**Background**
Inspection firms and research groups want to carry arms, racks and sensor masts around plant yards, campuses and car parks. They need a ready-made, battery-driven, four-wheel mobile robot chassis to bolt them to. We expect to sell 150 a year. We are a small robot builder with an assembly hall. Within reach are foundries, forges, machine shops, fabricators, plastic and rubber moulders, printing bureaus, extruders, electronics assemblers and coaters.

**Goals**
- Carry 80 kg at 1.3 m/s or more, for 5 hours on a charge, the payload's own consumption apart.
- Climb 15° continuously and mount a 40 mm kerb, fully loaded.
- Travel sideways as well as forward, and turn on the spot within a 1.0 m circle.
- Detect obstacles all round. Stop on contact at either end, or by hand from either side, and restart only after a deliberate reset.
- Stay put on a 15° slope without power, also after a sudden power failure.
- Let one person change the battery in five minutes with the payload in place.

**Constraints**
- Width at most 600 mm, payload face at most 460 mm high, mass at most 105 kg with battery.
- At least 65 mm of ground clearance when standing loaded, wheels excepted.
- Outdoor use, IP65 to IEC 60529, -10 to 40 °C.
- Payloads bolt on with M6 screws in two rows 260 mm apart, at multiples of 50 mm. They need 48 V, Ethernet and CAN.
- The existing charging dock has two sprung contact shoes, one above the other, 33.5 mm apart and centred 216 mm above the floor.
- Build cost at most €12,000. Tooling must pay for itself within three years' production.

# The design

**What the wheels have to do**

I assume 92 kg for the chassis. With 80 kg on top that is 172 kg, or 1,690 N, so 422 N on each wheel. On 15°, with a rolling resistance of 3%, the robot needs 1,690 × (0.26 + 0.03) = 490 N. On a wheel of 100 mm radius that is 12 N m each. At a 40 mm kerb the wheel's load acts 80 mm from the edge: 422 × 0.08 = 34 N m for a moment at most; the other axle has to push, or the edge would need a grip of 80 / 60 = 1.33.

Skid steering is the cheapest way to turn, so I size it first. At a grip of 0.8 each tyre can push with 338 N in all. With a wheelbase of 485 mm and a track of 370 mm, 610 mm corner to corner, turning on the spot takes 338 × 485 / 610 = 269 N of that as drive, or 27 N m at every wheel. That is twice what the slope needs, it grinds the tyres away, and the robot still can't go sideways. Wheels with rollers can, but small rollers suit neither gravel nor kerbs. So each wheel is driven and steered by itself, over ±95°.

A direct-drive hub motor gives 16 N m rated and 40 N m peak. At 860°/s the 200 mm tyre runs 1.5 m/s. A geared motor beside the wheel would have to swing with it and take room from the battery. The tyre is solid, so it can't go flat.

**Steering about the tyre's middle**

The steering axis passes through the middle of the tyre, so drive force has no lever on it. If the wheel pulls with its full 400 N on a kerb edge at the tyre's shoulder, the joint must hold 400 N × 33 mm = 13 N m. A 0.6 N m motor through a 50:1 strain wave gear gives 30 N m, or 21 N m at 70% efficiency. A tyre sliding sideways puts 338 N × 0.248 m = 84 N m into the joint. One crossed roller ring of 45 × 70 × 10 takes this and the wheel's load, together equal to about 3.4 kN against a static rating of about 11 kN; two separate bearings would need height that I want for the electrics. Encoders on rotor and output make homing unnecessary.

The joint is hollow for the motor lead. A lead rated for 360°/m would need 264 mm of straight length to twist through 95°, and the joint is about 100 mm high. So a nylon guide turns with the leg and swings a 180 mm loop under the roof, which bends instead. A second loop of 168 mm, held by a P-clip on the leg, follows the suspension. Both lengths are to be marked on the lead, and both loops need a cycling test.

**Keeping four wheels on the ground**

On a rigid frame one wheel hangs free on uneven ground and its torque is lost. Each wheel therefore has an arm 70 mm long with a coil-over. The 4 mm wire spring gives about 14 N/mm, or 33 N/mm at the wheel. Full payload sinks the body 6 mm, and of the 14.6 mm of upward travel about 8.5 mm remains.

If the axle were fixed to the arm, 40 N m of drive torque would put 40 / 0.108 = 370 N into a spring that sits at about 125 N. So the axle rocks in the arm, and a lever and link pass the torque to the leg. The link carries 40 / 0.031 = 1.3 kN.

The leg is 6061, 20 mm thick and 30 mm wide just below its head. Sliding sideways, it sees 338 × 0.194 + 422 × 0.059 = 90 N m there, or 45 MPa against a yield of 240 MPa. Legs, yokes and arms are milled from plate and bar, the joint's round pieces turned. At 600 a year or fewer, casting tools would still leave all the bearing seats to machine.

**Frame and deck**

The frame is laser-cut S235, welded: a 4 mm chassis plate, two rails, four cross plates, two end plates and a battery channel. It needs no form tooling. The wheel modules hang under the plate on four M6 screws each.

The deck is 15 mm 6061 plate, pocketed from below to a 5 mm skin, which saves about 3 kg. The payload threads stay in full thickness outside the pockets. Six posts pass through the roof and put the load straight on the rails, 131 N each, so the covers carry none of it. They stand between the payload's threads, because posts in line with them would take six of the 22 places. At 225 mm from the middle an outer post would be in the way of the hub lead's loop at full lock, so the outer ones stand at 175 mm. The middle two stand 25 mm off the middle, to opposite sides, so both rails stay alike. A quarter of the payload on the last thread, 75 mm beyond its post, puts 196 N × 75 mm = 15 N m into the deck's 30 mm wide edge, or 18 MPa across the post's screw hole, in the same alloy as the leg.

**A skin that turns in a metre**

The corners are cut at 30°, so the bumpers sweep a circle of about 885 mm. Covers that can be cut flat and then bent or rolled are 5052 sheet. The corner covers and end panels have faces that slope several ways and carry lugs, and 300 of each shape are needed a year, so they are moulded in PC-ABS. The antennas sit behind the end panels, where metal would screen them. The roof pads are small enough to print in nylon without a mould. Front and rear share their shells, bumpers and end panels, which halves the tools.

Two lidars stand at opposite corners beside the deck, so each sees what the deck hides from the other. A wide payload can mask one, so the control board lets the robot drive only while the computer reports both clear. A lidar counts as masked when level beams that the bare robot leaves free come back from within the robot's outline. The payload's plugs stand in the front lidar's level beams, so the sector toward them doesn't count; the rear lidar sees what they hide. Ultrasonic pods and two forward cameras cover what is low and near at the ends; nothing does so at the sides yet.

**Power and stopping**

Level driving takes 51 N × 1.5 m/s = 76 W, or 127 W at 60% efficiency, and the 24 V units up to 82 W. A 48 V, 24 Ah lithium iron phosphate pack holds 1,150 Wh, which allows 230 W for 5 hours. It slides out to the left on acetal rails, behind a quarter-turn lock and one thumb screw. The motors at rated power draw about 38 A, so the main fuse is 60 A.

The charging bars are 24 mm high, so the dock's shoes stay on them when the body sinks 6 mm. A relay keeps them dead away from the dock.

A stop button or bumper strip trips the wheel drives at once. The wheels are steered into an X, and 1.5 s after the trip the contactor opens. In the X, holding 15° needs a grip of 0.27 / 0.61 = 0.44 when the robot faces straight up the slope. Standing slantwise, two wheels could roll, and the other two need 2 × 0.27 / 0.96 = 0.56. Holding brakes would add cost and length to every wheel, so I leave them out. That is my largest compromise, and it can't stand: every wheel needs a spring-applied brake of at least 1,690 × 0.26 × 0.1 / 4 = 11 N m, and more to stop a rolling robot. Its place has still to be worked out: the hub has only two free rings, one inside the stator of 30 × 68 mm, 24 mm long, of which the motor's terminals take part, and one between the stator's spider and the wheel cover of 34 × 68 mm, 21 mm long.

**Building and servicing it**

The frame is welded, coated and fitted with its clips. Joints, legs and wheels are built on the bench and raised from below. Then come electrics, end shells and covers, the battery before its door, and at the end roof, plinth and deck. A wheel comes off with one nut and one plug. The roof's top covers come off only after the deck, and a joint's lid only after its bonded lead guide is cut away.

**Check against the brief**

The brakes, the safety-rated sensors and the larger, heated pack are still missing from the model below; all three hold up its release.

- Payload 80 kg: met on the sums above for a load centred on the deck; a loaded drive over rough ground is to be tested.
- Speed: met, 1.5 m/s against 1.3. Slope: met, 12 N m needed against 16 rated.
- Kerb: 34 N m against 40 peak; to be tested.
- Sideways travel and turning circle: met, ±95° and about 885 mm against 1,000.
- Width and deck height: met, 520 mm over the body and 370 + 200 = 570 mm with the wheels turned sideways, against 600, and 410 mm against 460. Mass: 92 kg leaves 13 kg for the brakes, the safety-rated sensors and the larger pack; to be weighed.
- Clearance: met, 76 mm against 65, under the suspension arms. The battery bay is higher.
- Five hours: about 210 W against 230, which leaves only 20 W to hold the brakes off and feed the safety-rated sensors. That is a miss: a brake of this size takes some 30 W, or a quarter of it when held at half voltage, so the four alone need 30 W. With them the pack must hold 240 × 5 = 1,200 Wh, or 25 Ah, and more for the sensors, the 24 V converter's loss and what cold and age take from the capacity. How much more, and how it fits a bay that leaves 6.5 mm above the pack, has still to be worked out, and the running time tested.
- Detection and stopping: buttons, strips and reset are in place; coverage and stopping distance to be tested. Low obstacles beside the robot are missed: the pods look 30° off fore and aft, and the lidars look out above 360 mm, so the safety-rated sensors must cover the sides too. Stopping on contact is missed at full speed: a stop from 1.5 m/s takes 1.5² / (2 × 0.8 × 9.81) = 0.14 m, and the bumpers are 22 mm deep, so safety-rated sensors must first slow the robot to a speed that the rubber can absorb. Even its full depth would allow only √(2 × 0.8 × 9.81 × 0.022) = 0.59 m/s; that speed, the sensors and their places have still to be worked out. The refusal to drive with a masked lidar is to be tested, also with a sheet right against the dome, and with the payload's plugs in, when the robot must still drive.
- Holding on a slope: parked in the X, to be tested. After a sudden power failure, missed: unless the wheels are already crossed, nothing holds the robot until the brakes are in, as the model has no device that shorts the motors without power.
- Battery change: to be timed.
- IP65 and temperature: to be tested. The covers only shed rain; the seals of each joint, wheel and electrical unit must do the work. The lidars and the beacon still need a specified protection class. The pack's cells mustn't be charged below 0 °C, so it needs a heater, which isn't in the model yet.
- Payload interface: met, with the supplies and M6 threads at all 22 places, every 50 mm in rows 260 mm apart. Dock interface: met, with bars 33.5 mm apart, centred at 216 mm; under full payload the middles of the shoes still lie 6 mm inside the bars' edges.
- Build cost and payback of the tooling: not costed. The sheet frame, shared ends and printed pads serve it; the brakes, the safety-rated sensors and the larger pack will add to it.

design.py (build123d, millimetres) builds the pieces and their assembly, and ends with product, the parts list, where each made piece names the folder of its shop programs. Its other words: bodies: what moves as one, the first standing still; joins: how the copies of a body hold; joints: a tree, each at 0 in the pose drawn; stops: copies that meet at the end of a range; loops: pins that close a linkage; couples: gears, screws, belts and cables; rolls: how it runs on the floor; springs: their two ends; cables: drawn only; order: each copy with the way it comes from, and how far; show: about six seconds of the product at work; along: threaded on before the wire is fixed; carries: the load of its use; yearly: how many are made in a year; spec: the ratings, loads, sizes and flows of such a product; drives: what moves each axis; tools: tool points with their payload; tolerances: datums, sizes and fits that matter, by piece. Part 1 of 4:

FILE: design.py
"""Four-wheel-steered mobile robot chassis. x points right, y forward, z up; the charging bars are at the rear."""

import functools
from math import asin, atan2, cos, degrees, hypot, radians, sin, tan

from build123d import *


# ---- running gear
WHEELBASE, TRACK = 485, 370
TYRE_D, TYRE_W, RIM_D, TREAD_PITCHES = 200, 66, 146, 30
BEAD_Z, BEAD_W, BEAD_H = (-8, 10), 6, 2  # the tyre's two beads and their grooves in the rim
AXLE_Z = TYRE_D / 2
STEER_RANGE, BUMP, DROOP = 95, 12, 4  # degrees

# ---- plan outlines: half width, half length, distance of the cut corner from the middle, corner radius
CORNER = 30  # angle of the cut corners to the ends
WAIST = (250, 402, 431.5, 40)
CROWN = (221, 376.5, 403.5, 28)
SHELL = (239, 388, 417, 30)

# ---- pale covers
HEM_Z, BELT_Z, KNEE_Z, TOP_Z = 265, 273.5, 295, 358
HEM_IN, WALL, LIP, SEAM_X, GAP = 5, 3, 2.5, 140, 0.4
FENDER_TOP_Y, FENDER_HEM_Y = 203, 153
LAMP_Z, LAMP_H, LAMP_Y, LAMP_X, LENS_T, LENS_PROUD = 286, 16, 320, 144.5, 2.5, 0.8
HEM_SCREW_X, HEM_SCREW_Z = 87, 269.5
CORNER_PULL, DRAFT, LUG_T = 25, 0.6, 3.4  # the moulds open at this angle to x, tilted up by the draft
SKIN_T, SKIN_R = 2, 2  # aluminium covers and their inside bend radius
ROOF_Z = TOP_Z - SKIN_T
HATCH_X, HATCH_Y, HATCH_SCREW = 124, 276, (90, 285)

# ---- sides
SIDE_X, DOOR_TOP_Z, DOOR_FOLD_Z, DOOR_FOOT_X, DOOR_FOOT_Z = 240, 296, 165, 230, 100
DOOR_TOP_Y, DOOR_FOLD_Y, DOOR_FOOT_Y, DOOR_RETURN = 154, 133, 111, 15
LOCK_Z, LOCK_HOLE, LOCK_FLATS = 249, 19.2, 16.2
STOP_Y, STOP_Z = 117, 328
SILL_X, SILL_Z, SILL_SCREW_Y = 220, 268, 78
HINGE_X, HINGE_Z, HINGE_LEAF, HINGE_SCREW, HINGE_SCREW_Y = 198, 106, 4, 14, 50
DOOR_BUFFER, DOOR_BUFFER_AT = (10, 18), (120, 282)  # squeezed by 1.5 when the cam bears

# ---- black end shells, bumpers, pods and panels
SHELL_FOOT_Z, SHELL_TOP_Z, ARCH_Z, ARCH_Y, ARCH_END = 137, 284, 204, 278, 40
VENT_Y, VENT_PITCH, VENT_W, VENT_LEAN, VENT_Z = 181, 37, 15, 28, (228, 248)
BUMPER_H, BUMPER_D, BUMPER_END, BUMPER_BAR = 20, 22, 14, (4, 12)
BUMPER_Z, BUMPER_SCREW_X, BUMPER_SCREW_U = SHELL_FOOT_Z + BUMPER_H / 2, (-80, 0, 80), -8
STRIP_H, STRIP_D, STRIP_LEAD_X = 8, 14, 45  # the bumper's hollow, which its switching strip fills
POD_U, POD_Z, POD, POD_WINDOW, POD_PROUD, POD_DEPTH = -12, 209, (55, 70), (44, 60), 3.5, 9
SONAR_D, SONAR_PITCH, POD_SCREW = 16, 23, 16
PANEL_Z, PANEL, PANEL_PROUD, PANEL_T, PANEL_SCREW = 216, (220, 66), 1.5, 16, (118, 20)
BAR, BAR_PITCH, BAR_PROUD, BAR_SCREW_X = (174, 24, 10), 33.5, 0.5, 60
CAMERAS = ((124, 26, 16), (90, 24, -16))  # width, height and place in the front panel

# ---- roof
PAD_AT, PAD_R, PAD_H, PAD_BORE, PAD_BEVEL = (185, 310), 32, 5, 50, 2.5
LIDAR, LIDAR_BASE_H, LIDAR_NECK, LIDAR_HOLES, DOME_D, BRACKET_T = 65, 25, 49, (48, 36), 43, 3
DECK, DECK_R, DECK_T, DECK_Z = (292, 594), 20, 15, 410
DECK_HOLE_X, DECK_PITCH, DECK_HOLES = 130, 50, 11
PLINTH_T, GASKET_T, GASKET_SQUEEZE = 1.5, 4, 1.3
PLINTH_FOOT, PLINTH_FOOT_T, FOOT_GASKET_T, FOOT_GAP = (25, 7.5), 2, 3, 2  # the foot's width at the sides and ends; its gasket is squeezed into the gap
OUTLET_X, OUTLET_Z = (30, 60, 90), 375  # the payload's network, CAN and 48 V sockets, in the front of the plinth
BUTTON_X = (-30, -60)  # the power and reset buttons, beside them
POST_Y, POST_AF, POST_SPIGOT = (-175, 25, 175), 16, 13  # on the right, between the payload's threads and clear of the hub leads' loops; the left side is turned half round

# ---- welded frame
PLATE_Z, PLATE_T, WEB_T = 252, 4, 4
FLOOR_Z = PLATE_Z + PLATE_T
RAIL_X, RAIL_FLANGE_X = 116, 141
INNER_Y, OUTER_Y, SHELF_Z = 184.5, 297.5, 322
TAB_Y, TAB_W, TAB_SCREW_Z = (171, 314), 20, 277
BAY_Y, BAY_Z, BAY_T, SOCKET_X, SOCKET_Z, SOCKET_SCREW_Y = 106, 100, 2, 156, 180, 30
FENDER_SCREWS, END_PANEL_SCREW, BRACKET_SCREWS = ((186, 173), (165, 353)), (130, 353), ((137, 312), (137, 332))
LOOM_HOLES, LOOM_D, SONAR_LEAD, SONAR_LEAD_D = ((178, 0), (36, 338), (-62, -338)), 30, 402, 11
BATTERY, BATTERY_Z, BATTERY_PLUG, HOLD_DOWN = (300, 184, 132), 113.5, (36, 18), (147, 50)
SLIDE_X, SLIDE_Y, SLIDE_PITCH, SLIDE_PLAY, SLIDE_RAMP = (-190, 154), 82, 140, 0.3, (22, 5)
CATCH_X, CATCH, BATTERY_FOOT_T = -160, (24, 40, 10), 5
TIE_X, WINDOW_TOP_Z, RAIL_WINDOW_TOP_Z = 44, 337, ROOF_Z - 18
END_FLANGE, RIB_Z, RIB = 30, 158, (90, 40)  # the rib behind each bumper: half its length at full depth, and that depth

# ---- steering joint, by height above the floor
YOKE_Z, YOKE_TOP_Z, HUB_Z, SEAL_RING_Z, FLANGE_Z = 219, 233, 231, 235, 241
JOINT_D, FLANGE, MOUNT_SCREW = 82, (92, 112), (32, 44)
ROLLER, ROLLER_Z = (45, 70, 10), 243
CLAMP_Z = ROLLER_Z + ROLLER[2]
CLAMP_FOOT_Z, CLAMP_GAP = CLAMP_Z - 4, 0.5  # both clamping rings stand off by the gap, so that their screws press on the bearing
CUP_Z, SPLINE_Z, SPLINE_TOP_Z, SPLINE_D, GEAR_RATIO = CLAMP_Z + 3, 269.5, 276, 60, 50
CUP_BOSS_D, CUP_RELIEF = 31, 0.5  # the flexspline is seated on its boss only, so that its diaphragm is free to flex
MOTOR_Z, MOTOR_TOP_Z, CAP_TOP_Z, DRIVE_Z, LID_TOP_Z = 274, 312, 318, 322, 334
LID_T, TUBE_SEAL, LID_GROOVE = 4, (11, 17, 3), (2, 1.15)  # the groove's width and depth, for a 1.5 mm cord
STATOR_Z, STATOR_H, STATOR_D = 292, 13, 60
ROTOR_BEARING_Z = (282, 310)
HUB_PCD, CUP_PCD, SPLINE_PCD, SEAL_PCD, TIE_PCD, DRIVE_PCD, LEAD_R = 36, 22, 52, 80, 72, 53, 20
STOP_SCREW_R, STOP_SCREW_ANGLE = 51, 106
WIRE_TUBE, TUBE_END_D, TUBE_Z, ENCODER_Z = (9, 12), 11, HUB_Z + 9, DRIVE_Z + 2.5
JOINT_SOCKET_R, JOINT_SOCKET_D, JOINT_SOCKET_HOLE, PLUG_KEY = 21, 10, 12, 0.8  # a flat keys each motor plug

# ---- the hub lead's guide on the wire tube, and its service loop under the roof
LEAD_BEND, HUB_LEAD_D = 3.1, 6  # a lead that lies still is bent to so many diameters
GUIDE_Z, GUIDE_DIP, GUIDE_R, GUIDE_LEAN = 351.3, 4, 25, 0.4  # the corner of the lead's middle line, its fall in degrees, the mouth's radius, and the elbow's set-back from the axis
GUIDE_ANGLE, GUIDE_PLAY = 70, 18  # the mouth is turned from inboard toward the robot's middle; the lead swings in it by the play to each side
GUIDE_BORE, GUIDE_WALL, GUIDE_SPIGOT, GUIDE_FLARE = 6.8, 1.2, (8.8, 20), (25, 24)  # the flare's radius and angle
LOOP_R, LOOP, LOOP_END_X = 40, ((0, 66, 346), (-18, 110, 340)), 13  # the loop's corners with the wheel straight ahead (inboard, toward the middle, up); the last is in line with the clip
CLIP_Y, CLIP_L, CLIP_DROP = 98, 12, 6

# ---- leg and arm; x points inboard from the middle of the tyre
LEG_X, LEG_T, LEG_SCREW_Y, LEG_DOWEL_Y = 59, 20, (14, 34), -9
ARM_X, ARM_W, PIVOT_Y, PIVOT_D = 41, 36, 70, 12
PIVOT_BUSH, AXLE_BUSH, LINK_BUSH = (PIVOT_D, 14, 8, 20, 1), (20, 23, 10, 30, 1.5), (8, 10, 6.5, 15, 1)  # bore, seat, length in the seat, flange and its thickness
LEVER_L, LEVER_LEAN, LEVER_T, AXLE_HEX, END_PLAY = 32, 15, 8, 17, 0.1  # lever and link make a parallelogram with leg and arm, so that no hub torque reaches the spring
LEVER_HEX, LINK_W, LINK_T, LINK_SHOULDER, LINK_PILOT = AXLE_HEX + 0.08, 17, 8, 12, 2
LEG_SHOULDER = LEG_T + 10  # the shoulder of the link's screw at the leg goes right through it, to a lock nut
LOWER_EYE, UPPER_EYE, EYE_W = (-41, 86), (-26, 204), 10
SPRING_D, SPRING_WIRE, SPRING_COILS, SPRING_FREE, SPRING_SEAT = 32, 4, 8.5, 88, 20

# ---- the hub lead's P-clip on the leg, and its loop to the axle
P_CLIP_W, P_CLIP_WALL, P_CLIP_TAB, P_CLIP_HOLE, P_CLIP_SPACER = 9, 1.6, 1, 10, 25  # the hole is measured from the middle of the lead
CHANNEL_Z, P_CLIP_DROP, P_CLIP_LEAN = YOKE_Z + 6, 24.5, 8  # from the yoke's channel the lead runs down to the clip, leaning rearward
HUB_PLUG_TURN = 110  # rearward from the torque lever
HUB_LOOP_R, HUB_LOOP, HUB_LOOP_ENDS = 27, ((97, -61, 88), (85, -54, 130)), (29, 44)  # the loop's corners; the end ones lie so far from the axle and from the channel

# ---- hub wheel; z points outboard from the middle of the tyre
COVER_Z, COVER_D, COVER_T, COVER_PCD, BOSS_D, BOSS_Z = 31, 126, 3, 114, 46, 52
BACK_Z, BACK_PCD, WEB_Z, WEB_BORE, LEDGE = -28, 137, 23.5, 100, (54, 19)
MAGNET_D, AIR_GAP_D, STACK_Z = 128, 114, (-17, 17)
WHEEL_BEARING_Z, WAVE_GAP, SPIDER_Z, KEY_SEAT = (-28, 35), 0.6, 8, (18, 11)
AXLE_BORE, AXLE_THREAD, AXLE_SEAT, HUB_SOCKET_D, ENCODER_D, MAGNET_Z = 9, (17, 11), 10, 12, 8, 48  # the seats for socket and encoder are equally deep
BOSS_GROOVE = (47, 48.1, 0.7)  # from, to, deep
O_RING_GROOVE = (2.35, 5, 1.58)  # for a 2 mm cord: from, to, and deep below the bore
HALL_R, HALL_ARC, HALL_Z = (41, 58.5), 96, -22.5
SLOTS, LATCH, LATCH_R, LATCH_SLOTS, THERMISTOR_R, THERMISTOR_SLOT = 27, (1.5, 4, 3.2), 55.9, (-3, 0, 3), 50.5, 2

# ---- electrical units: place on the chassis plate, size, and the places of their screws
UNITS = {
    "Computer": ((0, 112), (170, 110, 58), ((-92, -40), (92, -40), (-92, 40), (92, 40))),
    "Switch": ((-62, 8), (70, 50, 26), ((-42, 0), (42, 0))),
    "Inertial unit": ((22, -8), (36, 36, 20), ((-25, 0), (25, 0))),
    "Converter": ((-174, -80), (62, 130, 40), ((0, -72), (0, 72))),
    "Safety relay": ((-174, 54), (45, 75, 45), ((0, -45), (0, 45))),
    "Contactor": ((178, 70), (44, 44, 52), ((0, -29), (0, 29))),
    "Bus block": ((92, -100), (30, 110, 36), ((0, -62), (0, 62))),
    "Charge relay": ((0, -335), (44, 30, 32), ((-29, 0), (29, 0))),
    "Charge diode": ((85, -340), (36, 44, 30), ((0, -29), (0, 29))),
    "Brake chopper": ((180, -100), (46, 90, 30), ((0, -52), (0, 52))),
    "Receiver": ((0, -367), (44, 20, 14), ((-29, 0), (29, 0))),
    "Wheel drive": ((0, 231), (136, 80, 32), ((-75, -30), (75, -30), (-75, 30), (75, 30))),
}
SERVICE_UNITS = {  # on the socket plate, behind the right door: places are y and z
    "Fuse": ((-70, SOCKET_Z), (26, 50, 26), ((0, -32), (0, 32))),
    "Main switch": ((70, SOCKET_Z), (50, 50, 36), ((0, -32), (0, 32))),
    "Charge socket": ((22, 125), (40, 26, 24), ((-27, 0), (27, 0))),
}
FOOT_T = 4
ANTENNA, ANTENNA_Y = (70, 1, 16), WAIST[1] - WALL - 0.3  # behind the plastic end panels
DRIVE_OUTLET, FUSE_PLUG_H = (60, 11.5), 22  # the wheel drives' sockets for the steering leads
BOARD_AT, BOARD, BOARD_POST, BOARD_T = (-25, -105), (130, 100), 9, 1.6
BOARD_SCREWS = [(x, s * y) for s in (-1, 1) for x, y in ((-60, 45), (8, 29), (60, 45))]
CASE_ROOM, CASE_WALL, CASE_H, CASE_FLOOR, CASE_FEET, CASE_LID_T, CASE_HOLE = (134, 104, 6.5), 10, 28, 3, (50, 68), 2.5, 9
PLUGS = {  # on the control board
    "front left lamp": (-47, 38), "front left sonar": (-32, 38), "front bus": (-15, 38), "computer": (0, 38), "front right sonar": (17, 38), "front right lamp": (33, 38), "beacon": (46, 38),
    "rear left lamp": (-47, -38), "rear left sonar": (-32, -38), "rear bus": (-15, -38), "power hold": (0, -38), "rear right sonar": (17, -38), "rear right lamp": (33, -38), "radio": (46, -38),
    "supply": (-55, -14), "safety": (-55, 14), "battery": (55, 12), "payload": (55, -12),
}

PITCH = {3: 0.5, 4: 0.7, 5: 0.8, 6: 1.0, 8: 1.25}
SIDES = (-1, 1)
CUT = Mode.SUBTRACT


# ======================================================================== sketches and features


def outline(points):
    """A closed sketch through (x, y) or (x, y, corner radius)."""
    if sum(a[0] * b[1] - a[1] * b[0] for a, b in zip(points, [*points[1:], points[0]])) < 0:
        points = points[::-1]
    with BuildSketch() as sketch:
        Polygon(*[p[:2] for p in points], align=None)
        for x, y, radius in (p for p in points if len(p) > 2 and p[2]):
            fillet(sketch.vertices().sort_by_distance((x, y, 0))[0], radius)
    return sketch.sketch


def rounded(width, height, radius, at=(0, 0)):
    with BuildSketch() as sketch, Locations(at):
        if 2 * radius >= min(width, height):
            SlotOverall(max(width, height), min(width, height), rotation=90 * (height > width))
        else:
            RectangleRounded(width, height, radius)
    return sketch.sketch


def turned(points):
    """The half section of a round piece, through (radius, z) or (radius, z, chamfer)."""
    corners = []
    for before, (r, z, *cut), after in zip([points[-1], *points], points, [*points[1:], points[0]]):
        here = Vector(r, z)
        corners += [here + (Vector(*other[:2]) - here).normalized() * cut[0] for other in (before, after)] if cut else [here]
    return Plane.XZ * outline([(c.X, c.Y) for c in corners])


def bent(line, thickness, radius):
    """The section of a bent sheet that lies to the left of line; radius is inside the bends."""
    points = [Vector(*p) for p in line]
    ways = [(b - a).normalized() for a, b in zip(points, points[1:])]
    near, far = [], []
    for p, a, b in zip(points, [ways[0], *ways], [*ways, ways[-1]]):
        q, turn = p + Vector(-a.Y - b.Y, a.X + b.X) * (thickness / (1 + a.dot(b))), a.cross(b).Z
        near.append((p.X, p.Y, (abs(turn) > 1e-6) * (radius + thickness * (turn > 0))))
        far.append((q.X, q.Y, (abs(turn) > 1e-6) * (radius + thickness * (turn < 0))))
    return outline(near + far[::-1])


def along_x(x):
    """Sketch in (y, z), extruded toward +x."""
    return Plane.YZ.offset(x)


def along_y(y):
    """Sketch in (x, z), extruded toward -y."""
    return Plane.XZ.offset(-y)


def level(z):
    return Plane.XY.offset(z)


def block(xs, ys, zs, mode=Mode.ADD):
    with Locations((sum(xs) / 2, sum(ys) / 2, sum(zs) / 2)):
        Box(*(abs(b - a) for a, b in (xs, ys, zs)), mode=mode)


def pins(starts, way, diameter, length, mode=Mode.ADD):
    with Locations(*[Plane(start, z_dir=way) for start in starts]):
        Cylinder(diameter / 2, length, align=(Align.CENTER, Align.CENTER, Align.MIN), mode=mode)


def holes(starts, way, diameter, depth):
    pins(starts, way, diameter, depth, CUT)


def sinks(starts, way, diameter):
    """Countersinks of 90 degrees."""
    with Locations(*[Plane(start, z_dir=way) for start in starts]):
        Cone(diameter / 2, 0, diameter / 2, align=(Align.CENTER, Align.CENTER, Align.MIN), mode=CUT)


def tapped(starts, way, size, depth):
    """Blind threads, with the tapping drill two pitches deeper."""
    holes(starts, way, size, depth)
    holes(starts, way, size - PITCH[size], depth + 2 * PITCH[size])


def sleeve(bore, outside, z0, z1, edge=0.0, mode=Mode.ADD):
    cut = (edge,) if edge else ()
    revolve(turned([(bore / 2, z0, *cut), (outside / 2, z0, *cut), (outside / 2, z1, *cut), (bore / 2, z1, *cut)]), Axis.Z, mode=mode)


def flange(start, end, face, out, height, thickness, radius, angle=90):
    """A flange bent from the edge start-end of a sheet's outer face, away from that face's normal."""
    start, end, face, out = map(Vector, (start, end, face, out))
    setback = (radius + thickness) * tan(radians(angle / 2))
    section = bent([(-setback - 0.5, 0), (0, 0), (height * cos(radians(angle)), height * sin(radians(angle)))], thickness, radius)
    extrude(Plane(start, x_dir=out, z_dir=out.cross(-face)) * section, (end - start).length, dir=end - start)


def circle(diameter, count, z, phase=0):
    return [(diameter / 2 * cos(radians(phase + 360 * k / count)), diameter / 2 * sin(radians(phase + 360 * k / count)), z) for k in range(count)]


def four(x, y, z):
    return [(i * x, j * y, z) for j in SIDES for i in SIDES]


UP, DOWN, RIGHT, LEFT, FORE, AFT = (0, 0, 1), (0, 0, -1), (1, 0, 0), (-1, 0, 0), (0, 1, 0), (0, -1, 0)
SIN, COS = sin(radians(CORNER)), cos(radians(CORNER))


def corner_point(distance, u):
    """A place at the front right corner: distance from the middle square to the cut, and u along it toward the side."""
    return distance * SIN + u * COS, distance * COS - u * SIN


def corner_plane(distance, u, z):
    return Plane((*corner_point(distance, u), z), x_dir=(-COS, SIN, 0), z_dir=(SIN, COS, 0))


def corners(shape, inset=0.0):
    """The two ends of the front right cut of a plan outline: at the side, and at the end."""
    width, length, distance, _ = (size - inset for size in shape)
    return (width, (distance - width * SIN) / COS), ((distance - length * COS) / SIN, length)


def plan(shape, inset=0.0):
    side, end = corners(shape, inset)
    half = [side, end, (-end[0], end[1]), (-side[0], side[1])]
    return outline([(s * x, s * y, shape[3] - inset) for s in (1, -1) for x, y in half])


def door_edge(z):
    return DOOR_FOLD_Y + (DOOR_TOP_Y - DOOR_FOLD_Y) * (z - DOOR_FOLD_Z) / (DOOR_TOP_Z - DOOR_FOLD_Z)


def fender_end(z):
    return FENDER_HEM_Y + (FENDER_TOP_Y - FENDER_HEM_Y) * (z - HEM_Z) / (TOP_Z - HEM_Z)


# ---- places worked out from the sizes
SHELL_Y = SHELL[1] - SKIN_T  # inside of the end shell
END_PLATE_Y = SHELL_Y - PLATE_T
PANEL_FACE_Y = SHELL[1] + PANEL_PROUD
PANEL_BACK_Y = PANEL_FACE_Y - PANEL_T
BAR_Z = [PANEL_Z + s * BAR_PITCH / 2 for s in SIDES]
SLOPE_TOP, SLOPE_FOOT = Vector(CROWN[0] - LIP + 0.5, 0, TOP_Z), Vector(SIDE_X + 1, 0, DOOR_TOP_Z + 1)
SLOPE_WAY = (SLOPE_TOP - SLOPE_FOOT).normalized()
STOP_PLANE = Plane(SLOPE_FOOT + SLOPE_WAY * ((STOP_Z - SLOPE_FOOT.Z) / SLOPE_WAY.Z) + (0, -STOP_Y, 0), x_dir=SLOPE_WAY, z_dir=(SLOPE_WAY.Z, 0, -SLOPE_WAY.X))
POSTS = [(s * DECK_HOLE_X, s * y) for s in SIDES for y in POST_Y]
PAYLOAD_HOLES = [(s * DECK_HOLE_X, (k - DECK_HOLES // 2) * DECK_PITCH) for s in SIDES for k in range(DECK_HOLES)]
PANEL_SCREWS = [(i * PANEL_SCREW[0], PANEL_Z + j * PANEL_SCREW[1]) for j in SIDES for i in SIDES]
LIDAR_SCREWS = [(PAD_AT[0] + x, PAD_AT[1] + y) for x, y, _ in four(LIDAR_HOLES[0] / 2, LIDAR_HOLES[1] / 2, 0)]
LIDAR_Z, DOME_Z = SHELF_Z + BRACKET_T, TOP_Z + PAD_H + 0.5
PLINTH_H = DECK_Z - DECK_T - GASKET_T + GASKET_SQUEEZE - TOP_Z
PLINTH_FOOT_Z = TOP_Z + FOOT_GAP
POST_Z = PLINTH_FOOT_Z + PLINTH_FOOT_T
POST_H = DECK_Z - DECK_T - POST_Z
LEG_TOP_Z, HUB_TOP_Z, TUBE_TOP_Z, JOINT_LEAD_Z = YOKE_Z + 2, CLAMP_FOOT_Z - CLAMP_GAP, LID_TOP_Z + 1, LID_TOP_Z + 5
JOURNAL_X, LEVER_X = ARM_X - AXLE_BUSH[4] - END_PLAY, ARM_X + ARM_W + AXLE_BUSH[4] + END_PLAY
LEVER_PIN = (-LEVER_L * sin(radians(LEVER_LEAN)), AXLE_Z + LEVER_L * cos(radians(LEVER_LEAN)))
LINK_PIN, LINK_X = (LEVER_PIN[0] + PIVOT_Y, LEVER_PIN[1]), LEG_X + LEG_T / 2 + END_PLAY + LINK_BUSH[4]
AXLE_ENDS = (-LEVER_X - LEVER_T - AXLE_THREAD[1], WHEEL_BEARING_Z[1] + 12)
HUB_LEAD_Z = AXLE_ENDS[0] - 9
CATCH_TOP_Z = BAY_Z + BAY_T + CATCH[2]
STOP_SCREWS = [(STOP_SCREW_R * cos(radians(STOP_SCREW_ANGLE)), s * STOP_SCREW_R * sin(radians(STOP_SCREW_ANGLE)), FLANGE_Z) for s in SIDES]
UNIT_SCREWS = [(x + dx, s * y + dy) for name, ((x, y), _, screws) in UNITS.items() for s in ((1, -1) if name == "Wheel drive" else (1,)) for dx, dy in screws]
SERVICE_SCREWS = [(y + dy, z + dz) for (y, z), _, screws in SERVICE_UNITS.values() for dy, dz in screws]
CASE_SCREWS = [(BOARD_AT[0] + x, BOARD_AT[1] + y) for x, y, _ in four(*CASE_FEET, 0)]
CASE_LID_SCREWS = [*four(CASE_ROOM[0] / 2 + CASE_WALL - 3.6, 28, CASE_H), *four(35, CASE_ROOM[1] / 2 + CASE_WALL - 3.6, CASE_H)]
HINGE_SCREWS = four(HINGE_X - HINGE_SCREW, HINGE_SCREW_Y, BAY_Z)
SLIDE_SCREWS = [(sum(SLIDE_X) / 2 + k * SLIDE_PITCH, s * SLIDE_Y, BAY_Z) for s in SIDES for k in (-1, 0, 1)]


def damper(angle):
    """From the lower eye to the upper, in (y, z), with the arm turned down by angle."""
    return Vector(*UPPER_EYE) - Vector(PIVOT_Y, AXLE_Z) - Vector(LOWER_EYE[0] - PIVOT_Y, LOWER_EYE[1] - AXLE_Z).rotate(Axis.Z, angle)


DAMPER_L = damper(0).length
DAMPER_IN, DAMPER_OUT = DAMPER_L - damper(-BUMP).length, damper(DROOP).length - DAMPER_L
SPRING_FITTED = DAMPER_L - 2 * SPRING_SEAT


def below_channel(drop, forward=0):
    """In (y, z), down the hub lead from the yoke's channel, and square to it."""
    place = Vector(0, CHANNEL_Z) + Vector(forward, -drop).rotate(Axis.Z, -P_CLIP_LEAN)
    return place.X, place.Y


P_CLIP_X, P_CLIP_SCREW = LEG_X + LEG_T / 2 + P_CLIP_SPACER, below_channel(P_CLIP_DROP, P_CLIP_HOLE)
P_CLIP_R = HUB_LEAD_D / 2 + P_CLIP_WALL


# ======================================================================== covers


@functools.cache
def pale_body(inset=0.0):
    """The solid that the pale covers are cut from; with an inset, the room inside them."""
    rows = [(WAIST, HEM_IN, HEM_Z), (WAIST, 0, BELT_Z), (WAIST, 0, KNEE_Z), (CROWN, 0, TOP_Z)]
    with BuildPart() as body:
        loft([level(z) * plan(shape, step + inset) for shape, step, z in rows], ruled=True)
    return body.part


@functools.cache
def pale_shell():
    """The ring of pale covers, with the ledge that the top covers lie on. Its inner steps slope toward the core."""
    wall, under = WALL + 0.3, ROOF_Z - WALL
    shoulder = [a + (b - a) * (under - KNEE_Z) / (TOP_Z - KNEE_Z) for a, b in zip(WAIST, CROWN)]
    rows = [(WAIST, HEM_IN + wall, HEM_Z - 1), (WAIST, HEM_IN + wall, HEM_Z + 0.3), (WAIST, wall, BELT_Z), (WAIST, wall, KNEE_Z), (shoulder, wall, under)]
    rows += [(CROWN, 7, under + 0.2), (CROWN, 7, ROOF_Z - 0.3), (CROWN, LIP - 0.3, ROOF_Z), (CROWN, LIP - 0.3, TOP_Z - 0.25), (CROWN, -1, TOP_Z - 0.05), (CROWN, -1, TOP_Z + 1)]
    with BuildPart() as shell:
        add(pale_body())
        loft([level(z) * plan(shape, inset) for shape, inset, z in rows], ruled=True, mode=CUT)
    return shell.part


def lug(screw, angle, extra=0):
    """A ribbed tongue that lies on a shelf of the frame and runs out to the skin, the way the mould opens; extra widens it to the left."""
    way, slope = Vector(cos(radians(angle)), sin(radians(angle))), tan(radians(DRAFT))

    def section(reach, width, height):
        return Plane(Vector(*screw, SHELF_Z + height / 2) + way * reach + Vector(UP).cross(way) * extra / 2, x_dir=Vector(UP).cross(way), z_dir=way) * outline([p[:2] for p in (four(width / 2, height / 2, 0)[k] for k in (0, 1, 3, 2))])

    loft([section(reach, 14 + extra + 2 * slope * reach, LUG_T + 2 * slope * reach) for reach in (-6, 70)])
    loft([section(reach, 1.4 + 2 * slope * reach, height) for reach, height in ((6, 2), (70, 18))])


def lamp_band(outer, inner, height, margin=0.0):
    """A round-ended band along the front right corner, between two insets from the widest outline."""
    side_y, end_x = LAMP_Y + LAMP_H / 2, LAMP_X + LAMP_H / 2
    with BuildPart() as band:
        extrude(level(LAMP_Z) * (plan(WAIST, outer) - plan(WAIST, inner)), height / 2 + margin, both=True)
        with BuildPart(mode=Mode.INTERSECT):
            block((end_x, 300), (side_y, 450), (LAMP_Z - 20, LAMP_Z + 20))
            pins([(230, side_y, LAMP_Z)], RIGHT, height + 2 * margin + 0.02, 30)
            pins([(end_x, 380, LAMP_Z)], FORE, height + 2 * margin + 0.02, 30)
    return band.part


def lamp_window(depth=WALL + 0.4):
    """A rebate for the lens, and the opening behind it."""
    with BuildPart() as window:
        add([lamp_band(-2, LENS_T - LENS_PROUD, LAMP_H, 0.25), lamp_band(-1, depth, LAMP_H - 4)])
    return window.part


@functools.cache
def make_corner_cover(drilled=True):
    def end_wall(x, z):
        y = fender_end(z)
        return level(z) * outline([(x, y - 1), (x + 15, y - 1), (x + 15, y + 1.2 + 15 * tan(radians(CORNER_PULL + 1.5))), (x, y + 1.2)])

    with BuildPart() as wall:
        loft([end_wall(SHELL[0] + 0.4, HEM_Z - 1), end_wall(SHELL[0] + 0.4, KNEE_Z + 2), end_wall(CROWN[0] - 1.5, ROOF_Z - 1.5)], ruled=True)
        add(pale_body(1.5), mode=Mode.INTERSECT)
    with BuildPart() as lugs:
        for screw, extra in zip(FENDER_SCREWS, (0, 12)):
            lug(screw, CORNER_PULL, extra)
        add(pale_body(2), mode=Mode.INTERSECT)
    with BuildPart() as cover:
        add([pale_shell(), wall.part])
        extrude(along_x(SEAM_X + GAP / 2) * outline([(fender_end(250), 250), (450, 250), (450, 370), (fender_end(370), 370)]), 150, mode=Mode.INTERSECT)
        add(lugs.part)
        add(lamp_window(), mode=CUT)
        if drilled:
            holes([(x, y, SHELF_Z) for x, y in FENDER_SCREWS], UP, 4.8, 6)
    return cover.part


def make_corner_cover_mirrored(drilled=True):
    with BuildPart() as cover:
        add(mirror(make_corner_cover(drilled), Plane.YZ, mode=Mode.PRIVATE))
    return cover.part


def hem_counterbores(mode):
    with Locations(*[Plane((s * HEM_SCREW_X, SHELL[1] + 3, HEM_SCREW_Z), z_dir=FORE) for s in SIDES]):
        Cone(3.1, 3.4, 12, align=(Align.CENTER, Align.CENTER, Align.MIN), mode=mode)


def make_end_panel(drilled=True):
    x, y = END_PANEL_SCREW
    with BuildPart() as inner:  # lugs, ribs and screw bosses
        for s in SIDES:
            lug((s * x, y), 90)
            loft([along_y(depth) * outline([(s * 45 - half, BELT_Z - low), (s * 45 + half, BELT_Z - low), (s * 45 + half, ROOF_Z - 5), (s * 45 - half, ROOF_Z - 5)]) for depth, half, low in ((368, 0.7, -75), (394, 1, 0), (404, 1.1, 3))], ruled=True)
            with Locations(Plane((s * HEM_SCREW_X, SHELL[1], HEM_SCREW_Z), z_dir=FORE)):
                Cone(4.2, 5.6, 14, align=(Align.CENTER, Align.CENTER, Align.MIN))
        add(pale_body(1.5), mode=Mode.INTERSECT)
    with BuildPart() as panel:
        add(pale_shell())
        block((-SEAM_X + GAP / 2, SEAM_X - GAP / 2), (300, 450), (250, 370), Mode.INTERSECT)
        add(inner.part)
        if drilled:
            holes([(s * x, y, SHELF_Z) for s in SIDES], UP, 4.8, 6)
        holes([(s * HEM_SCREW_X, SHELL[1], HEM_SCREW_Z) for s in SIDES], FORE, 3.6, 4)
        hem_counterbores(CUT)
    return panel.part


def make_lamp_lens():
    with BuildPart() as lens:
        add(lamp_band(-LENS_PROUD, LENS_T - LENS_PROUD, LAMP_H))
    return lens.part


def make_side_panel():
    foot, top, knee = (SLOPE_FOOT + SLOPE_WAY * t for t in (0, (ROOF_Z - SLOPE_FOOT.Z) / SLOPE_WAY.Z, (SIDE_X - SLOPE_FOOT.X) / SLOPE_WAY.X))
    roof = [(top.X, ROOF_Z), (RAIL_FLANGE_X + 0.3, ROOF_Z)]  # props the stop button against the rail
    slope = STOP_PLANE.shift_origin(STOP_PLANE.origin + (0, STOP_Y, 0))
    low, high = knee.Z + 1.5, ROOF_Z - 4  # the ends are square through the bends, and follow the corner covers between them
    sill, ear = DOOR_TOP_Y - 6, fender_end(knee.Z - 1.5) - 1

    def on_slope(points):
        return slope * outline([((z - STOP_Z) / SLOPE_WAY.Z, -y) for z, y in points])

    with BuildPart() as panel:
        extrude(along_y(sill) * bent([(SIDE_X, HEM_Z), (SIDE_X, knee.Z), *roof], SKIN_T, SKIN_R), -51)  # an ear beside the door
        extrude(on_slope([(250, ear), (low, ear), (high, fender_end(high) - 1.5), (390, fender_end(high) - 1.5), (390, 300), (250, 300)]), 90, both=True, mode=CUT)
        edge = [(door_edge(knee.Z - 3) + 1.7, knee.Z - 3), (door_edge(HEM_Z + 6) + 1.7, HEM_Z + 6), (fender_end(HEM_Z + 6) - 1, HEM_Z + 6), (ear, knee.Z - 1.5)]
        extrude(along_x(230) * outline([(140, knee.Z - 3), *edge, (200, knee.Z - 1.5), (200, 250), (140, 250)]), 20, mode=CUT)
        extrude(along_y(0) * bent([(SILL_X + SKIN_T, SILL_Z), (SILL_X + SKIN_T, foot.Z), (foot.X, foot.Z), *roof], SKIN_T, SKIN_R), -sill)
        extrude(on_slope([(250, sill), (foot.Z + 7, sill), (foot.Z + 7, sill + 2), (250, sill + 2)]), 40, both=True, mode=CUT)
        mirror(about=Plane.XZ)
        holes([STOP_PLANE.origin + STOP_PLANE.z_dir * 3], -STOP_PLANE.z_dir, 22.5, 8)
        holes([(SILL_X, s * SILL_SCREW_Y, TAB_SCREW_Z) for s in SIDES], RIGHT, 5, SKIN_T)
    return panel.part


def make_door():
    top, fold, foot = (SIDE_X, DOOR_TOP_Z), (SIDE_X, DOOR_FOLD_Z), (DOOR_FOOT_X, DOOR_FOOT_Z)
    corner = SKIN_R + SKIN_T
    lean = (Vector(fold[0], 0, fold[1]) - Vector(foot[0], 0, foot[1])).normalized()
    apron = Plane((DOOR_FOOT_X, 0, DOOR_FOOT_Z), x_dir=FORE, z_dir=(lean.Z, 0, -lean.X))
    heel = DOOR_FOOT_Y - 13
    with BuildPart() as door:
        extrude(along_y(0) * bent([foot, fold, top], SKIN_T, SKIN_R), DOOR_TOP_Y, both=True)
        edge = [(DOOR_FOOT_Y - corner - 0.5, DOOR_FOOT_Z), (DOOR_FOLD_Y - corner - 0.5, DOOR_FOLD_Z), (DOOR_TOP_Y - corner - 0.3, DOOR_TOP_Z), (200, DOOR_TOP_Z), (200, DOOR_FOOT_Z)]
        for s in SIDES:
            extrude(along_x(180) * outline([(s * y, z) for y, z in edge]), 80, mode=CUT)
            knee = Vector(SIDE_X, s * DOOR_FOLD_Y, DOOR_FOLD_Z)
            for end, face, clear in ((Vector(SIDE_X, s * DOOR_TOP_Y, DOOR_TOP_Z), Vector(RIGHT), 0), (Vector(DOOR_FOOT_X, s * DOOR_FOOT_Y, DOOR_FOOT_Z), apron.z_dir, 1.6)):
                way = (end - knee).normalized()
                out = way.cross(face) * (1 if way.cross(face).Y * s > 0 else -1)
                flange(knee + way * 2, end - way * clear, face, out, DOOR_RETURN, SKIN_T, SKIN_R)
        extrude(apron * rounded(2 * heel + 4, 7.6, 0.2), -SKIN_T, mode=CUT)
        flange(apron.origin - (0, heel, 0), apron.origin + (0, heel, 0), apron.z_dir, -lean, DOOR_FOOT_X - HINGE_X - 4.5, SKIN_T, SKIN_R, degrees(atan2(lean.Z, lean.X)))
        with BuildSketch(along_x(SIDE_X)), Locations((0, LOCK_Z)):
            Circle(LOCK_HOLE / 2)
            Rectangle(LOCK_FLATS, 30, mode=Mode.INTERSECT)
        extrude(amount=-SKIN_T, mode=CUT)
        holes([(HINGE_X + HINGE_SCREW, s * HINGE_SCREW_Y, DOOR_FOOT_Z) for s in SIDES], UP, 5, SKIN_T)
    return door.part


def make_end_shell():
    side, end = corners(SHELL)
    radius = SHELL[3]
    curve_y = side[1] - radius * tan(radians(45 - CORNER / 2))
    curve = radians(ARCH_END) * radius
    fall = (ARCH_Z - SHELL_FOOT_Z) / (curve_y - ARCH_Y + curve)  # the arch falls evenly, on round the corner
    with BuildPart() as half:
        extrude(level(SHELL_FOOT_Z) * bent([(side[0], 100), side, end, (0, end[1])], SKIN_T, radius - SKIN_T), SHELL_TOP_Z - SHELL_FOOT_Z)
        arch = [(90, 120), (curve_y, 120), (curve_y, ARCH_Z - fall * (curve_y - ARCH_Y)), (ARCH_Y, ARCH_Z, 45), (door_edge(ARCH_Z) + 1.7, ARCH_Z), (door_edge(HEM_Z) + 1.7, HEM_Z - 0.6), (fender_end(HEM_Z) + 2.5, HEM_Z - 0.6), (fender_end(HEM_Z) + 2.5 + 0.54 * 35, 300), (90, 300)]
        extrude(along_x(220) * outline(arch), 30, mode=CUT)
        steps = [Plane((side[0] - radius, curve_y, 0), x_dir=(cos(a), sin(a), 0), z_dir=(sin(a), -cos(a), 0)) for a in (radians(ARCH_END * k / 4) for k in range(5))]
        tops = [SHELL_FOOT_Z + fall * curve * (1 - k / 4) for k in range(5)]
        loft([step * outline([(20, 120), (36, 120), (36, z), (20, z)]) for step, z in zip(steps, tops)], mode=CUT)
        for y in (VENT_Y + k * VENT_PITCH for k in range(3)):
            vent = [(y, VENT_Z[0], 1), (y + VENT_W, VENT_Z[0], 1), (y + VENT_W + VENT_LEAN, VENT_Z[1], 1), (y + VENT_LEAN, VENT_Z[1], 1)]
            extrude(along_x(220) * outline(vent), 30, mode=CUT)
        extrude(corner_plane(SHELL[2], POD_U, POD_Z) * rounded(*POD_WINDOW, 4), -SKIN_T, mode=CUT)
        holes([(side[0], y, TAB_SCREW_Z) for y in TAB_Y], LEFT, 5, SKIN_T)
        holes([(HEM_SCREW_X, SHELL_Y, HEM_SCREW_Z)], FORE, 4.5, SKIN_T)
        holes([(*corner_point(SHELL[2], BUMPER_SCREW_U), BUMPER_Z)], (-SIN, -COS, 0), 4.5, SKIN_T)
    with BuildPart() as shell:
        add(half.part)
        mirror(about=Plane.YZ)
        extrude(along_y(SHELL[1]) * rounded(PANEL[0] + 0.8, PANEL[1] + 0.8, 5.4, (0, PANEL_Z)), SKIN_T, mode=CUT)
        holes([(x, SHELL_Y, BUMPER_Z) for x in BUMPER_SCREW_X], FORE, 5, SKIN_T)
        holes([(STRIP_LEAD_X, SHELL_Y, BUMPER_Z)], FORE, 6.5, SKIN_T)
    return shell.part


def bumper_plan(thickness, end_u, radius=SHELL[3]):
    """A strip on the outside of the end shell, with its two angled returns."""
    _, end = corners(SHELL)
    tip = corner_point(SHELL[2], end_u)
    return bent([(-tip[0], tip[1]), (-end[0], end[1]), end, tip], thickness, radius)


def make_bumper():
    with BuildPart() as bumper:
        extrude(level(SHELL_FOOT_Z) * bumper_plan(BUMPER_D, BUMPER_END), BUMPER_H)
        front = [e for e in bumper.edges() if abs(e.center().Z - BUMPER_Z) > 5 and max((p := e @ 0.5).Y - SHELL[1], abs(p.X) * SIN + p.Y * COS - SHELL[2]) > BUMPER_D - 4]
        fillet([e for e in front if e.center().Z > BUMPER_Z], 4)
        for radius in (SHELL[3], BUMPER_BAR[0]):  # seat for the bar
            extrude(level(BUMPER_Z) * bumper_plan(BUMPER_BAR[0], BUMPER_END - 5, radius), BUMPER_BAR[1] / 2 + 0.1, both=True, mode=CUT)
        extrude(level(BUMPER_Z) * bumper_plan(STRIP_D, BUMPER_END - 9), STRIP_H / 2, both=True, mode=CUT)  # hollow for the switching strip
    return bumper.part


def make_bumper_bar():
    with BuildPart() as bar:
        extrude(level(BUMPER_Z) * bumper_plan(BUMPER_BAR[0], BUMPER_END - 8, BUMPER_BAR[0]), BUMPER_BAR[1] / 2, both=True)
        holes([(x, SHELL[1], BUMPER_Z) for x in BUMPER_SCREW_X], FORE, 4, BUMPER_BAR[0])
        holes([(STRIP_LEAD_X, SHELL[1], BUMPER_Z)], FORE, 6, BUMPER_BAR[0])
        x, y = corner_point(SHELL[2], BUMPER_SCREW_U)
        for s in SIDES:
            holes([(s * x, y, BUMPER_Z)], (s * SIN, COS, 0), 4, BUMPER_BAR[0])
    return bar.part


def make_pod():
    with BuildPart() as pod:
        extrude(rounded(*POD, 6), POD_PROUD)
        chamfer(pod.edges().group_by(Axis.Z)[-1], 2)
        extrude(rounded(POD_WINDOW[0] - 0.6, POD_WINDOW[1] - 0.6, 3.7), -SKIN_T)
        for k, (width, height, radius) in enumerate([(45, 61, 2), (39, 58, 7), (33, 55, 11), (26, 51, 13)]):
            extrude(level(POD_PROUD) * rounded(width, height, radius), -1 - k, mode=CUT)
        holes([(0, s * SONAR_PITCH / 2, -SKIN_T) for s in SIDES], UP, SONAR_D + 0.4, 5)
        with Locations(*[(s * POD_SCREW, 0, -POD_DEPTH) for s in SIDES]):  # screw bosses
            Cone(2.8, 3, POD_DEPTH - SKIN_T, align=(Align.CENTER, Align.CENTER, Align.MIN))
            Cone(1.22, 1.12, 7.5, align=(Align.CENTER, Align.CENTER, Align.MIN), mode=CUT)
    return pod.part


@functools.cache
def panel_blank():
    with BuildPart() as panel:
        extrude(along_y(PANEL_FACE_Y) * rounded(*PANEL, 5, (0, PANEL_Z)), PANEL_T)
        extrude(along_y(END_PLATE_Y) * rounded(2 * PANEL_SCREW[0] + 14, PANEL[1], 5, (0, PANEL_Z)), END_PLATE_Y - PANEL_BACK_Y)
        holes([(x, PANEL_BACK_Y, z) for x, z in PANEL_SCREWS], FORE, 5, 10)
    return panel.part


def make_charge_panel():
    with BuildPart() as panel:
        add(panel_blank())
        for z in BAR_Z:
            extrude(along_y(PANEL_FACE_Y) * rounded(BAR[0] + 0.6, BAR[1] + 0.6, 3.3, (0, z)), BAR[2] - BAR_PROUD, mode=CUT)
            holes([(s * BAR_SCREW_X, PANEL_BACK_Y, z) for s in SIDES], FORE, 6.2, 10)
    return panel.part


def make_charge_bar():
    with BuildPart() as bar:
        extrude(rounded(BAR[0], BAR[1], 3), -BAR[2])
        tapped([(s * BAR_SCREW_X, 0, 0) for s in SIDES], DOWN, 4, 6.6)
    return bar.part


def camera_window(width, height, rise):
    return along_y(PANEL_FACE_Y) * rounded(width + 0.8, height + 0.8, 6.4, (0, PANEL_Z + rise))


def make_camera_panel():
    with BuildPart() as panel:
        add(panel_blank())
        for width, height, rise in CAMERAS:
            extrude(camera_window(width, height, rise), PANEL_T, mode=CUT)
            holes([(s * (width / 2 + 6), PANEL_BACK_Y, PANEL_Z + rise) for s in SIDES], FORE, 2.3, 9)
    return panel.part


def make_top_cover():
    with BuildPart() as cover:
        extrude(level(ROOF_Z) * plan(CROWN, LIP), SKIN_T)
        inner = [(-300, -400), (HATCH_X + GAP, -400), (HATCH_X + GAP, 2 - HATCH_Y), (RAIL_X, 2 - HATCH_Y), (RAIL_X, HATCH_Y - 2), (HATCH_X + GAP, HATCH_Y - 2), (HATCH_X + GAP, 400), (-300, 400)]
        extrude(level(ROOF_Z) * outline(inner), SKIN_T, mode=CUT)
        holes([(PAD_AT[0], s * PAD_AT[1], ROOF_Z) for s in SIDES], UP, PAD_BORE + 5, SKIN_T)
        holes([(DECK_HOLE_X, y, ROOF_Z) for y in POST_Y], UP, POST_SPIGOT + 1, SKIN_T)
    return cover.part

def make_hatch():
    with BuildPart() as hatch:
        block((-HATCH_X + GAP, HATCH_X - GAP), (HATCH_Y, CROWN[1] - LIP), (ROOF_Z, TOP_Z))
        holes([(s * HATCH_SCREW[0], HATCH_SCREW[1], ROOF_Z) for s in SIDES], UP, 5, SKIN_T)
    return hatch.part


@functools.cache
def make_corner_pad():
    edge = CROWN[0] - LIP - PAD_AT[0] - 0.5
    with BuildPart() as pad:
        with BuildSketch():
            SlotCenterPoint((50 * COS, -50 * SIN), (0, 0), 2 * PAD_R)
        extrude(amount=PAD_H)
        block((edge, 200), (-100, 100), (-1, 10), CUT)
        chamfer(pad.edges().group_by(Axis.Z)[-1], PAD_BEVEL)
        with BuildSketch(level(PAD_H)) as grooves:
            for across, start in [(-27, 8), *[(-21 + 6 * k, 0) for k in range(5)], (27, 12)]:
                with Locations(Rot(0, 0, -CORNER) * Pos(start + 40, across)):
                    Rectangle(80, 1.6)
            Circle(PAD_BORE / 2 + 3, mode=CUT)
            with Locations((edge - PAD_BEVEL - 1.5 + 50, 0)):
                Rectangle(100, 200, mode=CUT)
        extrude(grooves.sketch, -1, mode=CUT)
        pins([(0, 0, 0)], DOWN, PAD_BORE + 4.4, SKIN_T)  # spigot
        holes([(0, 0, -SKIN_T)], UP, PAD_BORE, 10)
    return pad.part


def make_corner_pad_mirrored():
    with BuildPart() as pad:
        add(mirror(make_corner_pad(), Plane.YZ, mode=Mode.PRIVATE))
    return pad.part


def make_blanking_cap():
    plug = PAD_BORE / 2 - 0.2
    with BuildPart() as cap:
        revolve(turned([(0, 3), (plug - 2.5, 3), (plug - 2.5, 0), (plug, 0, 0.5), (plug, PAD_H + 3, 1.5), (16, PAD_H + 3, 0.5), (15, PAD_H), (0, PAD_H)]), Axis.Z)
    return cap.part


def deck_plan(inset=0.0):
    return rounded(DECK[0] - 2 * inset, DECK[1] - 2 * inset, DECK_R - inset)


def make_plinth():
    with BuildPart() as plinth:
        extrude(level(TOP_Z) * (deck_plan() - deck_plan(PLINTH_T)), PLINTH_H)
        block((-0.25, 0.25), (0, DECK[1]), (TOP_Z, DECK_Z), CUT)  # the welded seam
        holes([(x, DECK[1] / 2, OUTLET_Z) for x in (*OUTLET_X, *BUTTON_X)], AFT, 16.4, PLINTH_T)
    return plinth.part


def make_plinth_foot():
    with BuildPart() as foot:
        extrude(level(PLINTH_FOOT_Z) * (deck_plan(PLINTH_T) - rounded(DECK[0] - 2 * PLINTH_FOOT[0], DECK[1] - 2 * PLINTH_FOOT[1], 6)), PLINTH_FOOT_T)
        holes([(x, y, PLINTH_FOOT_Z) for x, y in POSTS], UP, POST_SPIGOT + 1, PLINTH_FOOT_T)
    return foot.part


def make_plinth_gasket():
    with BuildPart() as gasket:
        extrude(level(PLINTH_FOOT_Z) * (deck_plan(PLINTH_T + 0.2) - deck_plan(PLINTH_FOOT[1])), -FOOT_GASKET_T)
    return gasket.part


def make_deck():
    low = DECK_Z - DECK_T
    with BuildPart() as deck:
        extrude(level(low) * rounded(*DECK, DECK_R), DECK_T)
        chamfer(deck.edges().group_by(Axis.Z)[-1], 0.8)
        for x, y in [(i * 60, j * 140) for i in SIDES for j in (-1.5, -0.5, 0.5, 1.5)]:  # pockets from below
            extrude(level(low) * rounded(112, 132, 12, (x, y)), DECK_T - 5, mode=CUT)
        holes([(x, y, low) for x, y in POSTS], UP, 5.5, DECK_T)
        holes([(x, y, DECK_Z) for x, y in POSTS], DOWN, 9, 5.2)
        tapped([(x, y, DECK_Z) for x, y in PAYLOAD_HOLES], DOWN, 6, 10)
        sinks([(x, y, DECK_Z) for x, y in PAYLOAD_HOLES], DOWN, 8)
    return deck.part


# ======================================================================== hub wheel, about z


def make_tyre():
    half, crown, bead, lip = TYRE_W / 2, TYRE_D / 2, RIM_D / 2 + 0.02, COVER_D / 2 + 0.2
    with BuildPart() as groove:  # one forked groove and a dash on the middle line
        with BuildSketch(along_x(crown - 6)) as fork:
            for (a, b) in [((0, 22), (0, 13)), ((0, 13), (5.5, 7)), ((0, 13), (-5.5, 8)), ((8, 0), (14, 0))]:
                with Locations(((a[0] + b[0]) / 2, (a[1] + b[1]) / 2)):
                    Rectangle(hypot(b[0] - a[0], b[1] - a[1]) + 1.2, 2.2, rotation=degrees(atan2(b[1] - a[1], b[0] - a[0])))
        extrude(fork.sketch, 8)
    beads = [(bead - h, z + w) for z in BEAD_Z for h, w in ((0, 0.1 - BEAD_W / 2), (BEAD_H, BEAD_H - BEAD_W / 2), (BEAD_H, BEAD_W / 2 - 0.1), (0, BEAD_W / 2 - 0.1))]  # with a lead-in
    with BuildPart() as tyre:
        with BuildSketch(Plane.XZ):
            with BuildLine():
                Polyline((crown - 13, -half), (80, -half), (bead + 1.2, BACK_Z - COVER_T), (bead + 1.2, BACK_Z), (bead, BACK_Z), *beads, (bead, COVER_Z), (lip, COVER_Z), (lip, half), (crown - 13, half))
                for s in SIDES:
                    ThreePointArc((crown - 13, s * half), (crown - 6.3, s * (half - 2.6)), (crown - 3, s * (half - 9)))
                ThreePointArc((crown - 3, 9 - half), (crown, 0), (crown - 3, half - 9))
            make_face()
        revolve(axis=Axis.Z)
        turn = 360 / TREAD_PITCHES
        add([Rot(0, 0, turn * k) * flip * groove.part for k in range(TREAD_PITCHES) for flip in (Rot(), Rot(0, 0, 13.2 - turn) * Rot(180, 0, 0))], mode=CUT)
    return tyre.part


def spigot(bore, face, way):
    """From a cover's face to the tip of its spigot, with the groove for a 2 mm O-ring."""
    r, floor, near, far = bore / 2 - 0.03, bore / 2 - O_RING_GROOVE[2], *(face + way * z for z in O_RING_GROOVE[:2])
    return [(r, face), (r, near), (floor, near), (floor, far), (r, far), (r, face + way * 7, 0.8)]


def make_wheel_cover():
    boss, face, seat = BOSS_D / 2, COVER_Z + COVER_T, WHEEL_BEARING_Z[1]
    low, high, deep = BOSS_GROOVE
    outside = [(0, BOSS_Z), (boss, BOSS_Z, 0.8), (boss, high), (boss - deep, high), (boss - deep, low), (boss, low), (boss, 43), (42, 43), (51, face), (COVER_D / 2, face, 0.5), (COVER_D / 2, COVER_Z)]
    inside = [(46, COVER_Z - 7), (45, 32), (26, seat), (19.99, seat, 0.5), (19.99, seat + 12), (16, seat + 12), (16, BOSS_Z - 3), (0, BOSS_Z - 3)]
    with BuildPart() as cover:
        revolve(turned(outside + spigot(WEB_BORE, COVER_Z, -1) + inside), Axis.Z)
        holes(circle(COVER_PCD, 6, COVER_Z, 30), UP, 4.5, COVER_T)
        holes([(0, 0, MAGNET_Z)], UP, 6.1, 2.5)  # for the encoder's magnet
    return cover.part


def make_rim():
    outside, bore = RIM_D / 2, MAGNET_D / 2
    with BuildPart() as rim:
        revolve(turned([(outside, BACK_Z, 0.5), (outside, COVER_Z, 1), (WEB_BORE / 2, COVER_Z, 1), (WEB_BORE / 2, WEB_Z), (LEDGE[0], WEB_Z), LEDGE, (bore - 3, LEDGE[1]), (bore - 3, STACK_Z[1]), (bore, STACK_Z[1]), (bore, BACK_Z, 1)]), Axis.Z)
        for z in BEAD_Z:
            sleeve(RIM_D - 2 * BEAD_H, RIM_D + 2, z - BEAD_W / 2, z + BEAD_W / 2, mode=CUT)
        tapped(circle(COVER_PCD, 6, COVER_Z, 30), DOWN, 4, 8)  # blind, so that no screw passes an O-ring by
        tapped(circle(BACK_PCD, 6, BACK_Z), UP, 4, 9)
    return rim.part


def make_back_cover():
    seat, back = WHEEL_BEARING_Z[0], BACK_Z - COVER_T
    with BuildPart() as cover:
        outside = [(20, -37, 0.5), (26, -37, 0.5), (29, back), (RIM_D / 2 + 1, back, 0.8), (RIM_D / 2 + 1, BACK_Z)]
        inside = [(28.5, BACK_Z + 7), (28.5, seat + 12, 0.5), (23.49, seat + 12, 0.5), (23.49, seat), (18, seat), (18, -30), (20, -30)]
        revolve(turned(outside + spigot(MAGNET_D, BACK_Z, 1) + inside), Axis.Z)
        sleeve(57, 120, BACK_Z + 1, BACK_Z + 7, mode=CUT)
        holes(circle(BACK_PCD, 6, back), UP, 4.5, COVER_T)
    return cover.part


def axle_window():
    """The cable's way out to the stator."""
    return along_x(0) * rounded(9, 20, 4.5, (0, -5))


def keyway(z, radius):
    """For a key DIN 6885 A 6 x 6 x 16."""
    return along_x(radius - 3.5) * rounded(6, 16, 3, (0, z))


def make_axle(milled=True):
    """It rocks in the arm's bushes, and its hexagon takes the torque lever. Both bearings' inner rings slide on."""
    (foot, tip), (inner, outer) = AXLE_ENDS, WHEEL_BEARING_Z
    neck, crest, journal = 0.5 - LEVER_X - LEVER_T, AXLE_THREAD[0] / 2, AXLE_BUSH[0] / 2 - 0.01
    socket, encoder, bore = HUB_SOCKET_D / 2 + 0.02, ENCODER_D / 2 + 0.02, AXLE_BORE / 2
    with BuildPart() as axle:
        thread = [(socket, foot, 0.3), (crest, foot, 0.7), (crest, neck - 2), (crest - 0.75, neck - 2), (crest - 0.75, neck), (journal, neck, 0.5), (journal, -JOURNAL_X)]
        seats = [(12.493, -JOURNAL_X, 0.5), (12.493, inner + 12), (15, inner + 12), (15, SPIDER_Z), (11.01, SPIDER_Z), (11.01, outer - WAVE_GAP, 0.3), (8.494, outer - WAVE_GAP), (8.494, tip, 0.8)]
        inside = [(encoder, tip, 0.3), (encoder, tip - AXLE_SEAT), (3, tip - AXLE_SEAT), (3, 2.9), (bore, 2), (bore, foot + AXLE_SEAT), (socket, foot + AXLE_SEAT)]
        revolve(turned(thread + seats + inside), Axis.Z)
        if milled:
            with BuildSketch(level(neck)):
                Circle(journal + 1)
                RegularPolygon(AXLE_HEX / 2, 6, major_radius=False, mode=CUT)
            extrude(amount=-LEVER_X - neck, mode=CUT)
            extrude(axle_window(), 20, mode=CUT)
            extrude(keyway(*KEY_SEAT), 6, mode=CUT)
    return axle.part


def make_hall_board():
    inner, outer = HALL_R
    with BuildPart() as board:
        revolve(Rot(0, 0, -HALL_ARC / 2) * turned([(inner, 0), (outer, 0), (outer, BOARD_T), (inner, BOARD_T)]), Axis.Z, HALL_ARC)
    return board.part


# ======================================================================== steering joint, leg and arm


def make_steering_housing():
    seat = ROLLER[1] / 2
    with BuildPart() as housing:
        extrude(level(FLANGE_Z) * rounded(*FLANGE, 8), PLATE_Z - FLANGE_Z)
        revolve(turned([(0, PLATE_Z), (JOINT_D / 2, PLATE_Z), (JOINT_D / 2, MOTOR_Z, 0.8), (0, MOTOR_Z)]), Axis.Z)
        below = [(0, FLANGE_Z), (seat + 0.5, FLANGE_Z), (seat, FLANGE_Z + 0.5), (seat, CLAMP_Z), (31, CLAMP_Z), (31, CLAMP_Z + 5), (22.5, CLAMP_Z + 5)]
        above = [(22.5, SPLINE_Z), (SPLINE_D / 2, SPLINE_Z), (SPLINE_D / 2, MOTOR_Z - 0.5), (SPLINE_D / 2 + 0.5, MOTOR_Z), (0, MOTOR_Z)]
        revolve(turned(below + above), Axis.Z, mode=CUT)
        holes(four(*MOUNT_SCREW, FLANGE_Z), UP, 6, PLATE_Z - FLANGE_Z)
        holes(STOP_SCREWS, UP, 5, PLATE_Z - FLANGE_Z)
        tapped(circle(SEAL_PCD, 6, FLANGE_Z), UP, 4, 7.2)
        tapped(circle(SPLINE_PCD, 6, SPLINE_Z), DOWN, 3, 7)
        tapped(circle(TIE_PCD, 4, MOTOR_Z, 45), DOWN, 4, 11)
    return housing.part


def make_seal_ring():
    spigot = ROLLER[1] / 2 - 0.02
    with BuildPart() as ring:
        revolve(turned([(31, SEAL_RING_Z, 0.5), (46, SEAL_RING_Z, 0.3), (46, FLANGE_Z - CLAMP_GAP), (spigot, FLANGE_Z - CLAMP_GAP), (spigot, ROLLER_Z, 0.4), (30, ROLLER_Z), (30, SEAL_RING_Z + 5), (31, SEAL_RING_Z + 5)]), Axis.Z)
        holes(circle(SEAL_PCD, 6, SEAL_RING_Z), UP, 4.5, 6)
        sinks(circle(SEAL_PCD, 6, SEAL_RING_Z), UP, 9)
    return ring.part
